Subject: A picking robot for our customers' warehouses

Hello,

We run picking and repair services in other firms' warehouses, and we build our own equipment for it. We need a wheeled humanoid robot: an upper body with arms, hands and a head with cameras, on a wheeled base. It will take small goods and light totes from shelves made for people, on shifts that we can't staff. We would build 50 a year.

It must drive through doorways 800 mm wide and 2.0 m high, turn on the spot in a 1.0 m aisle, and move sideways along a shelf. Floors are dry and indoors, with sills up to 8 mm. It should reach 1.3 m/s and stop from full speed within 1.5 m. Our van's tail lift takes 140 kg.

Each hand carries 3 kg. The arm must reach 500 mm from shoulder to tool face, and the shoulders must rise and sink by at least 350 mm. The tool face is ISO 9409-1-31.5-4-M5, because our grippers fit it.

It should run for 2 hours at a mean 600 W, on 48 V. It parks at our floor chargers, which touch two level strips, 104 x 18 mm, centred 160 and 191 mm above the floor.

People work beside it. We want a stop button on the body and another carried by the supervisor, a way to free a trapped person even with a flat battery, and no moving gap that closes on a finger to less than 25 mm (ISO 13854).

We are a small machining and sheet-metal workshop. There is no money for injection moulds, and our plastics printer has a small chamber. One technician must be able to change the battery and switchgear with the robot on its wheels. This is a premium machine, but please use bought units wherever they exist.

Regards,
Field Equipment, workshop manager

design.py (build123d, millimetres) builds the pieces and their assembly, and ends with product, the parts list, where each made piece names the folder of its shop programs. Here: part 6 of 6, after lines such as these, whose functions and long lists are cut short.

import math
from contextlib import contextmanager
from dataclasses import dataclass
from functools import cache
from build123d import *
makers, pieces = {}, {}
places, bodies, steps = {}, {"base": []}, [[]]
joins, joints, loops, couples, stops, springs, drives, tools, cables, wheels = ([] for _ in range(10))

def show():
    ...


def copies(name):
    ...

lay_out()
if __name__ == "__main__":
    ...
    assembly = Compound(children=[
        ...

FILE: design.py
        *copies("Column shell left"),  # Column shell left
        *copies("Shell post"),  # Shell post
        *copies("Shell strap"),  # Shell strap
        *copies("Button screw M4x35"),  # Button screw M4x35
        *copies("Column shell right"),  # Column shell right
        *copies("Well liner"),  # Well liner
        *copies("Clinch nut"),  # Clinch nut
        *copies("Side door"),  # Side door
        *copies("Door spacer"),  # Door spacer
        *copies("Door panel"),  # Door panel
        *copies("Tapping screw 3.5x22"),  # Tapping screw 3.5x22
        *copies("Rating plate"),  # Rating plate
        *copies("Button screw M4x18"),  # Button screw M4x18
        *copies("Well end"),  # Well end
        *copies("Motion computer"),  # Motion computer
        *copies("Inertial unit"),  # Inertial unit
        *copies("Safety relay"),  # Safety relay
        *copies("Stop receiver"),  # Stop receiver
        *copies("Board spacer 6"),  # Board spacer 6
        *copies("Stop board"),  # Stop board
        *copies("Cap screw M3x12"),  # Cap screw M3x12
        *copies("Deck cover"),  # Deck cover
        *copies("Release selector"),  # Release selector
        *copies("Release button"),  # Release button
        *copies("Release socket"),  # Release socket
        *copies("Sill"),  # Sill
        *copies("Fascia"),  # Fascia
        *copies("Fascia wing left"),  # Fascia wing left
        *copies("Fender left"),  # Fender left
        *copies("Fascia wing right"),  # Fascia wing right
        *copies("Fender right"),  # Fender right
        *copies("Corner guard left"),  # Corner guard left
        *copies("Corner guard right"),  # Corner guard right
        *copies("Pelvis left"),  # Pelvis left
        *copies("Cap screw M4x45"),  # Cap screw M4x45
        *copies("Cap screw M4x35"),  # Cap screw M4x35
        *copies("Cap screw M5x14"),  # Cap screw M5x14
        *copies("Pelvis right"),  # Pelvis right
        *copies("Cap screw M5x20"),  # Cap screw M5x20
        *copies("Chest floor"),  # Chest floor
        *copies("Chest rib"),  # Chest rib
        *copies("Cap screw M4x18"),  # Cap screw M4x18
        *copies("Vision computer"),  # Vision computer
        *copies("Camera bracket"),  # Camera bracket
        *copies("Bulkhead front"),  # Bulkhead front
        *copies("Dowel 5x14"),  # Dowel 5x14
        *copies("Bulkhead back"),  # Bulkhead back
        *copies("Grommet 7"),  # Grommet 7
        *copies("Shoulder seat"),  # Shoulder seat
        *copies("Joint housing 20"),  # Joint housing 20
        *copies("Bearing 6802 inner"),  # Bearing 6802 inner
        *copies("Bearing 6802 outer"),  # Bearing 6802 outer
        *copies("Bearing plate 20"),  # Bearing plate 20
        *copies("Stator 20"),  # Stator 20
        *copies("Rotor shaft 20"),  # Rotor shaft 20
        *copies("Rotor 20"),  # Rotor 20
        *copies("Tube seal 10"),  # Tube seal 10
        *copies("Plain bush 10"),  # Plain bush 10
        *copies("End cap 20"),  # End cap 20
        *copies("Sleeve grommet 6.5x6"),  # Sleeve grommet 6.5x6
        *copies("Wave spring 24"),  # Wave spring 24
        *copies("Brake 20"),  # Brake 20
        *copies("Brake disc 20"),  # Brake disc 20
        *copies("Cap screw M2x8"),  # Cap screw M2x8
        *copies("Wave generator 20"),  # Wave generator 20
        *copies("Flexspline 20"),  # Flexspline 20
        *copies("Output flange 20"),  # Output flange 20
        *copies("Circular spline 20"),  # Circular spline 20
        *copies("Crossed rollers 20"),  # Crossed rollers 20
        *copies("Cable tube 20"),  # Cable tube 20
        *copies("Motor code ring 15"),  # Motor code ring 15
        *copies("Output code ring 15"),  # Output code ring 15
        *copies("Servo drive 20"),  # Servo drive 20
        *copies("Drive grommet 13"),  # Drive grommet 13
        *copies("Sleeve grommet 7x8"),  # Sleeve grommet 7x8
        *copies("Dowel 5x30"),  # Dowel 5x30
        *copies("Cap screw M3x40"),  # Cap screw M3x40
        *copies("Joint lid 20"),  # Joint lid 20
        *copies("Cap screw M3x20"),  # Cap screw M3x20
        *copies("Dowel 4x14"),  # Dowel 4x14
        *copies("Button screw M4x10"),  # Button screw M4x10
        *copies("Power board"),  # Power board
        *copies("Stop bracket"),  # Stop bracket
        *copies("Stop button"),  # Stop button
        *copies("Panel nut M22"),  # Panel nut M22
        *copies("Neck plate"),  # Neck plate
        *copies("Neck servo"),  # Neck servo
        *copies("Neck horn"),  # Neck horn
        *copies("Cap screw M3x10"),  # Cap screw M3x10
        *copies("Neck bracket"),  # Neck bracket
        *copies("Cap screw M2.5x10"),  # Cap screw M2.5x10
        *copies("Head plate"),  # Head plate
        *copies("Neck shell"),  # Neck shell
        *copies("Button screw M2.5x6"),  # Button screw M2.5x6
        *copies("Head camera"),  # Head camera
        *copies("Cap screw M2.5x20"),  # Cap screw M2.5x20
        *copies("Head shell front"),  # Head shell front
        *copies("Button screw M3x8"),  # Button screw M3x8
        *copies("Head shell back"),  # Head shell back
        *copies("Face window"),  # Face window
        *copies("Ear left"),  # Ear left
        *copies("Ear right"),  # Ear right
        *copies("Tapping screw 3.5x19"),  # Tapping screw 3.5x19
        *copies("Shoulder ring"),  # Shoulder ring
        *copies("Shoulder bracket"),  # Shoulder bracket
        *copies("Cap screw M4x25"),  # Cap screw M4x25
        *copies("Shoulder shell A"),  # Shoulder shell A
        *copies("Shoulder shell B"),  # Shoulder shell B
        *copies("Upper arm bracket"),  # Upper arm bracket
        *copies("Sleeve grommet 13x24"),  # Sleeve grommet 13x24
        *copies("Sleeve grommet 11.5x6"),  # Sleeve grommet 11.5x6
        *copies("Joint housing 17"),  # Joint housing 17
        *copies("Bearing plate 17"),  # Bearing plate 17
        *copies("Stator 17"),  # Stator 17
        *copies("Rotor shaft 17"),  # Rotor shaft 17
        *copies("Rotor 17"),  # Rotor 17
        *copies("End cap 17"),  # End cap 17
        *copies("Sleeve grommet 5.5x6"),  # Sleeve grommet 5.5x6
        *copies("Brake 17"),  # Brake 17
        *copies("Brake disc 17"),  # Brake disc 17
        *copies("Wave generator 17"),  # Wave generator 17
        *copies("Flexspline 17"),  # Flexspline 17
        *copies("Output flange 17"),  # Output flange 17
        *copies("Circular spline 17"),  # Circular spline 17
        *copies("Crossed rollers 17"),  # Crossed rollers 17
        *copies("Cable tube 17"),  # Cable tube 17
        *copies("Servo drive 17"),  # Servo drive 17
        *copies("Dowel 3x10"),  # Dowel 3x10
        *copies("Cap screw M3x30"),  # Cap screw M3x30
        *copies("Cap screw M3x25"),  # Cap screw M3x25
        *copies("Shoulder yoke"),  # Shoulder yoke
        *copies("Sleeve grommet 13x9"),  # Sleeve grommet 13x9
        *copies("Sleeve grommet 20.5x9"),  # Sleeve grommet 20.5x9
        *copies("Yoke collar"),  # Yoke collar
        *copies("Shoulder cap"),  # Shoulder cap
        *copies("Elbow bracket"),  # Elbow bracket
        *copies("Sleeve grommet 11.5x8"),  # Sleeve grommet 11.5x8
        *copies("Joint housing 11"),  # Joint housing 11
        *copies("Bearing 6700 inner"),  # Bearing 6700 inner
        *copies("Bearing 6700 outer"),  # Bearing 6700 outer
        *copies("Bearing plate 11"),  # Bearing plate 11
        *copies("Stator 11"),  # Stator 11
        *copies("Rotor shaft 11"),  # Rotor shaft 11
        *copies("Rotor 11"),  # Rotor 11
        *copies("Tolerance ring"),  # Tolerance ring
        *copies("Brake star"),  # Brake star
        *copies("Tube seal 6"),  # Tube seal 6
        *copies("Plain bush 6"),  # Plain bush 6
        *copies("End cap 11"),  # End cap 11
        *copies("Sleeve grommet 3.5x6"),  # Sleeve grommet 3.5x6
        *copies("Wave spring 15"),  # Wave spring 15
        *copies("Wave generator 11"),  # Wave generator 11
        *copies("Flexspline 11"),  # Flexspline 11
        *copies("Output flange 11"),  # Output flange 11
        *copies("Circular spline 11"),  # Circular spline 11
        *copies("Crossed rollers 11"),  # Crossed rollers 11
        *copies("Cable tube 11"),  # Cable tube 11
        *copies("Motor code ring 10"),  # Motor code ring 10
        *copies("Output code ring 10"),  # Output code ring 10
        *copies("Servo drive 11"),  # Servo drive 11
        *copies("Drive grommet 9"),  # Drive grommet 9
        *copies("Brake solenoid"),  # Brake solenoid
        *copies("Dowel 2x6"),  # Dowel 2x6
        *copies("Cap screw M2.5x18"),  # Cap screw M2.5x18
        *copies("Cap screw M2.5x25"),  # Cap screw M2.5x25
        *copies("Sleeve grommet 7x7"),  # Sleeve grommet 7x7
        *copies("Cap screw M3x35"),  # Cap screw M3x35
        *copies("Joint lid 17"),  # Joint lid 17
        *copies("Elbow cap"),  # Elbow cap
        *copies("Elbow outer shell left"),  # Elbow outer shell left
        *copies("Button screw M2.5x18"),  # Button screw M2.5x18
        *copies("Elbow inner shell left"),  # Elbow inner shell left
        *copies("Button screw M2.5x10"),  # Button screw M2.5x10
        *copies("Upper arm outer shell left"),  # Upper arm outer shell left
        *copies("Upper arm inner shell left"),  # Upper arm inner shell left
        *copies("Forearm bracket"),  # Forearm bracket
        *copies("Grommet 8.5"),  # Grommet 8.5
        *copies("Wrist crank"),  # Wrist crank
        *copies("Cap screw M2.5x6"),  # Cap screw M2.5x6
        *copies("Wrist cross"),  # Wrist cross
        *copies("Wrist lid"),  # Wrist lid
        *copies("Wrist hood"),  # Wrist hood
        *copies("Forearm leg"),  # Forearm leg
        *copies("Button screw M2.5x8"),  # Button screw M2.5x8
        *copies("Wrist link"),  # Wrist link
        *copies("Link washer"),  # Link washer
        *copies("Drive cheek"),  # Drive cheek
        *copies("Sleeve grommet 8.5x4.5"),  # Sleeve grommet 8.5x4.5
        *copies("Cap screw M2.5x8"),  # Cap screw M2.5x8
        *copies("Tool flange"),  # Tool flange
        *copies("Idle cheek"),  # Idle cheek
        *copies("Cheek bush"),  # Cheek bush
        *copies("Cheek cap"),  # Cheek cap
        *copies("Force sensor"),  # Force sensor
        *copies("Dowel 5x10"),  # Dowel 5x10
        *copies("Cap screw M5x16"),  # Cap screw M5x16
        *copies("Forearm back shell"),  # Forearm back shell
        *copies("Forearm front shell"),  # Forearm front shell
        *copies("Hand cuff"),  # Hand cuff
        *copies("Palm frame"),  # Palm frame
        *copies("Sleeve grommet 8.5x22"),  # Sleeve grommet 8.5x22
        *copies("Knuckle"),  # Knuckle
        *copies("Finger link"),  # Finger link
        *copies("End phalanx"),  # End phalanx
        *copies("Dowel 2x8"),  # Dowel 2x8
        *copies("Fingertip"),  # Fingertip
        *copies("Finger phalanx"),  # Finger phalanx
        *copies("Dowel 3x16"),  # Dowel 3x16
        *copies("Finger cylinder"),  # Finger cylinder
        *copies("Finger rod"),  # Finger rod
        *copies("Dowel 2x16"),  # Dowel 2x16
        *copies("Finger pad"),  # Finger pad
        *copies("Thumb base"),  # Thumb base
        *copies("Thumb link"),  # Thumb link
        *copies("Thumb phalanx"),  # Thumb phalanx
        *copies("Thumb servo"),  # Thumb servo
        *copies("Thumb shaft"),  # Thumb shaft
        *copies("Thumb block"),  # Thumb block
        *copies("Board spacer 3"),  # Board spacer 3
        *copies("Hand board"),  # Hand board
        *copies("Hand back"),  # Hand back
        *copies("Button screw M2.5x22"),  # Button screw M2.5x22
        *copies("Palm shell left"),  # Palm shell left
        *copies("Palm pad"),  # Palm pad
        *copies("Countersunk screw M3x8"),  # Countersunk screw M3x8
        *copies("Elbow outer shell right"),  # Elbow outer shell right
        *copies("Elbow inner shell right"),  # Elbow inner shell right
        *copies("Upper arm outer shell right"),  # Upper arm outer shell right
        *copies("Upper arm inner shell right"),  # Upper arm inner shell right
        *copies("Palm shell right"),  # Palm shell right
        *copies("Torso shell front"),  # Torso shell front
        *copies("Shell rib front low"),  # Shell rib front low
        *copies("Shell rib front high"),  # Shell rib front high
        *copies("Chest panel upper"),  # Chest panel upper
        *copies("Chest panel lower"),  # Chest panel lower
        *copies("Tapping screw 3.5x16"),  # Tapping screw 3.5x16
        *copies("Torso shell back"),  # Torso shell back
        *copies("Shell rib back low"),  # Shell rib back low
        *copies("Shell rib back high"),  # Shell rib back high
    ])
    product = {
        "name": "Wheeled humanoid warehouse robot",
        "yearly": 50,
        "pieces": {name: pieces[name] for name in places},
        "bodies": bodies, "joins": joins, "joints": joints, "loops": loops, "couples": couples, "stops": stops, "springs": springs,
        "drives": drives, "tools": tools,
        "rolls": {"along": [0, -1, 0], "wheels": wheels},

        # The power switch wakes the battery (15 cells, 48 V, 30 Ah). Its charge port, fused 20 A, keeps the nose's contacts dead until it senses the charger.
        # 48 V drive rail, 12 A mean and 80 A peak: 80 A fuse, 16 mm2, two contactors in series, the bus terminals of the two wheel drivers (2 x 20 A each).
        #   Each driver feeds two hub motors with their brakes and encoders (6 cable), and reads four sonars. Beside it, on 90 mm of 2.5 mm2, stands a 5 A fuse
        #   for each steering servo and its lead (5 cable, 2 x 0.75 mm2).
        #   All 18 joints at rated torque and full speed draw 43 A; a drive's peak is its phase current, at low speed. From the column's 50 A fuse two cores of 6 mm2
        #   are looped through the 60 A terminals of foot, knee, hip and waist to the power board. The control cable beside them holds 24 V, three CAN pairs,
        #   four stop cores and six release cores. The three strands fill a quarter of each tube's bore.
        #   The power board fuses each arm's first four drives with 15 A (2 x 1.25 mm2, 12 A at their ratings), its three wrist drives and hand with 4 A
        #   (2 x 0.34 mm2, 3 A), and the neck with 2 A (2 x 0.25 mm2). With the CAN pair and the release core an arm has seven cores, and five below the elbow.
        #   They are thin-wall PTFE, loose and cut long, so that in the tubes they wind round each other and none is twisted.
        #   Each drive runs its own motor and brake, whose leads pass the end cap's wall, and reads its two code rings.
        #   The hand board, fused 1.5 A, steps down to 8 V for the five cylinders, the thumb servo and the force sensor.
        # CAN FD: four separate lines, each with 120 ohm in the motion computer and at its far end, and no stub over 0.15 m.
        #   Base: front driver, then rear driver (terminator on); the pair runs out and back in each steering servo's lead.
        #   Column: foot, knee, hip, waist, vision computer, neck yaw, neck pitch (terminator on).
        #   Each arm: straight through column and power board, its seven drives, then the hand board (120 ohm resistor) with the force sensor.
        # 24 V rail, 8 A, for no motor: the converter, fused 20 A ahead of the contactors, feeds both wheel drivers' logic and sonars (2 x 1.5 mm2), and the stop board, which
        #   fuses the stop circuit (2 A), the motion computer (2 A), the lidar (1 A) and the chest's vision computer (4 A). Cameras and inertial unit take USB's 5 V.
        # Stop: both contacts of the button and of the radio receiver lie in series in the safety relay's two channels. It tells the motion computer at once,
        #   which ramps all axes down, and after 1.5 s drops both contactors (stop category 1): all 40 drives are dead, and all brakes close.
        #   It starts again only on the handset's reset, and only if both mirror contacts are shut. The first contactor then charges the drives through
        #   the precharger's 10 ohm (5 A), which closes the second when the rail is up.
        # Brake release, to free a person without drive power (ISO 10218-1): the stop board takes 24 V from its rail or, if the battery is dead, from a plug in the deck's
        #   socket, which then parts it from the rail. It is fused 2 A, and goes by the hold-to-run button to the selector: off, foot, knee, hip, waist, left arm, right arm.
        #   Each way has its own core (0.25 mm2, 1.6 A for a whole arm with its hand) to those drives' release inputs, which feed the coils through a diode, past contactors and column fuse.
        #   A helper holds the limb or the torso meanwhile; the brakes close as the button is let go.
        #   The column's four ways get only pulses of 0.1 s, one a second. An arm's core goes on to its hand board, which then opens the fingers one after another.
        "cables": cables,
        # The chest frame is first screwed together bare, and its dowel holes are reamed through both pieces; its plates then stay a set
        "tolerances": {"together": [[f"Bulkhead {end}", piece] for end in ("front", "back") for piece in ("Shoulder seat", "Chest rib")]},
        "order": steps[0],
        "show": show(),
        "spec": {"size": [None, None, 1650], "grams": 111000, "volts": 48, "watts": 600, "run_hours": 2},
    }
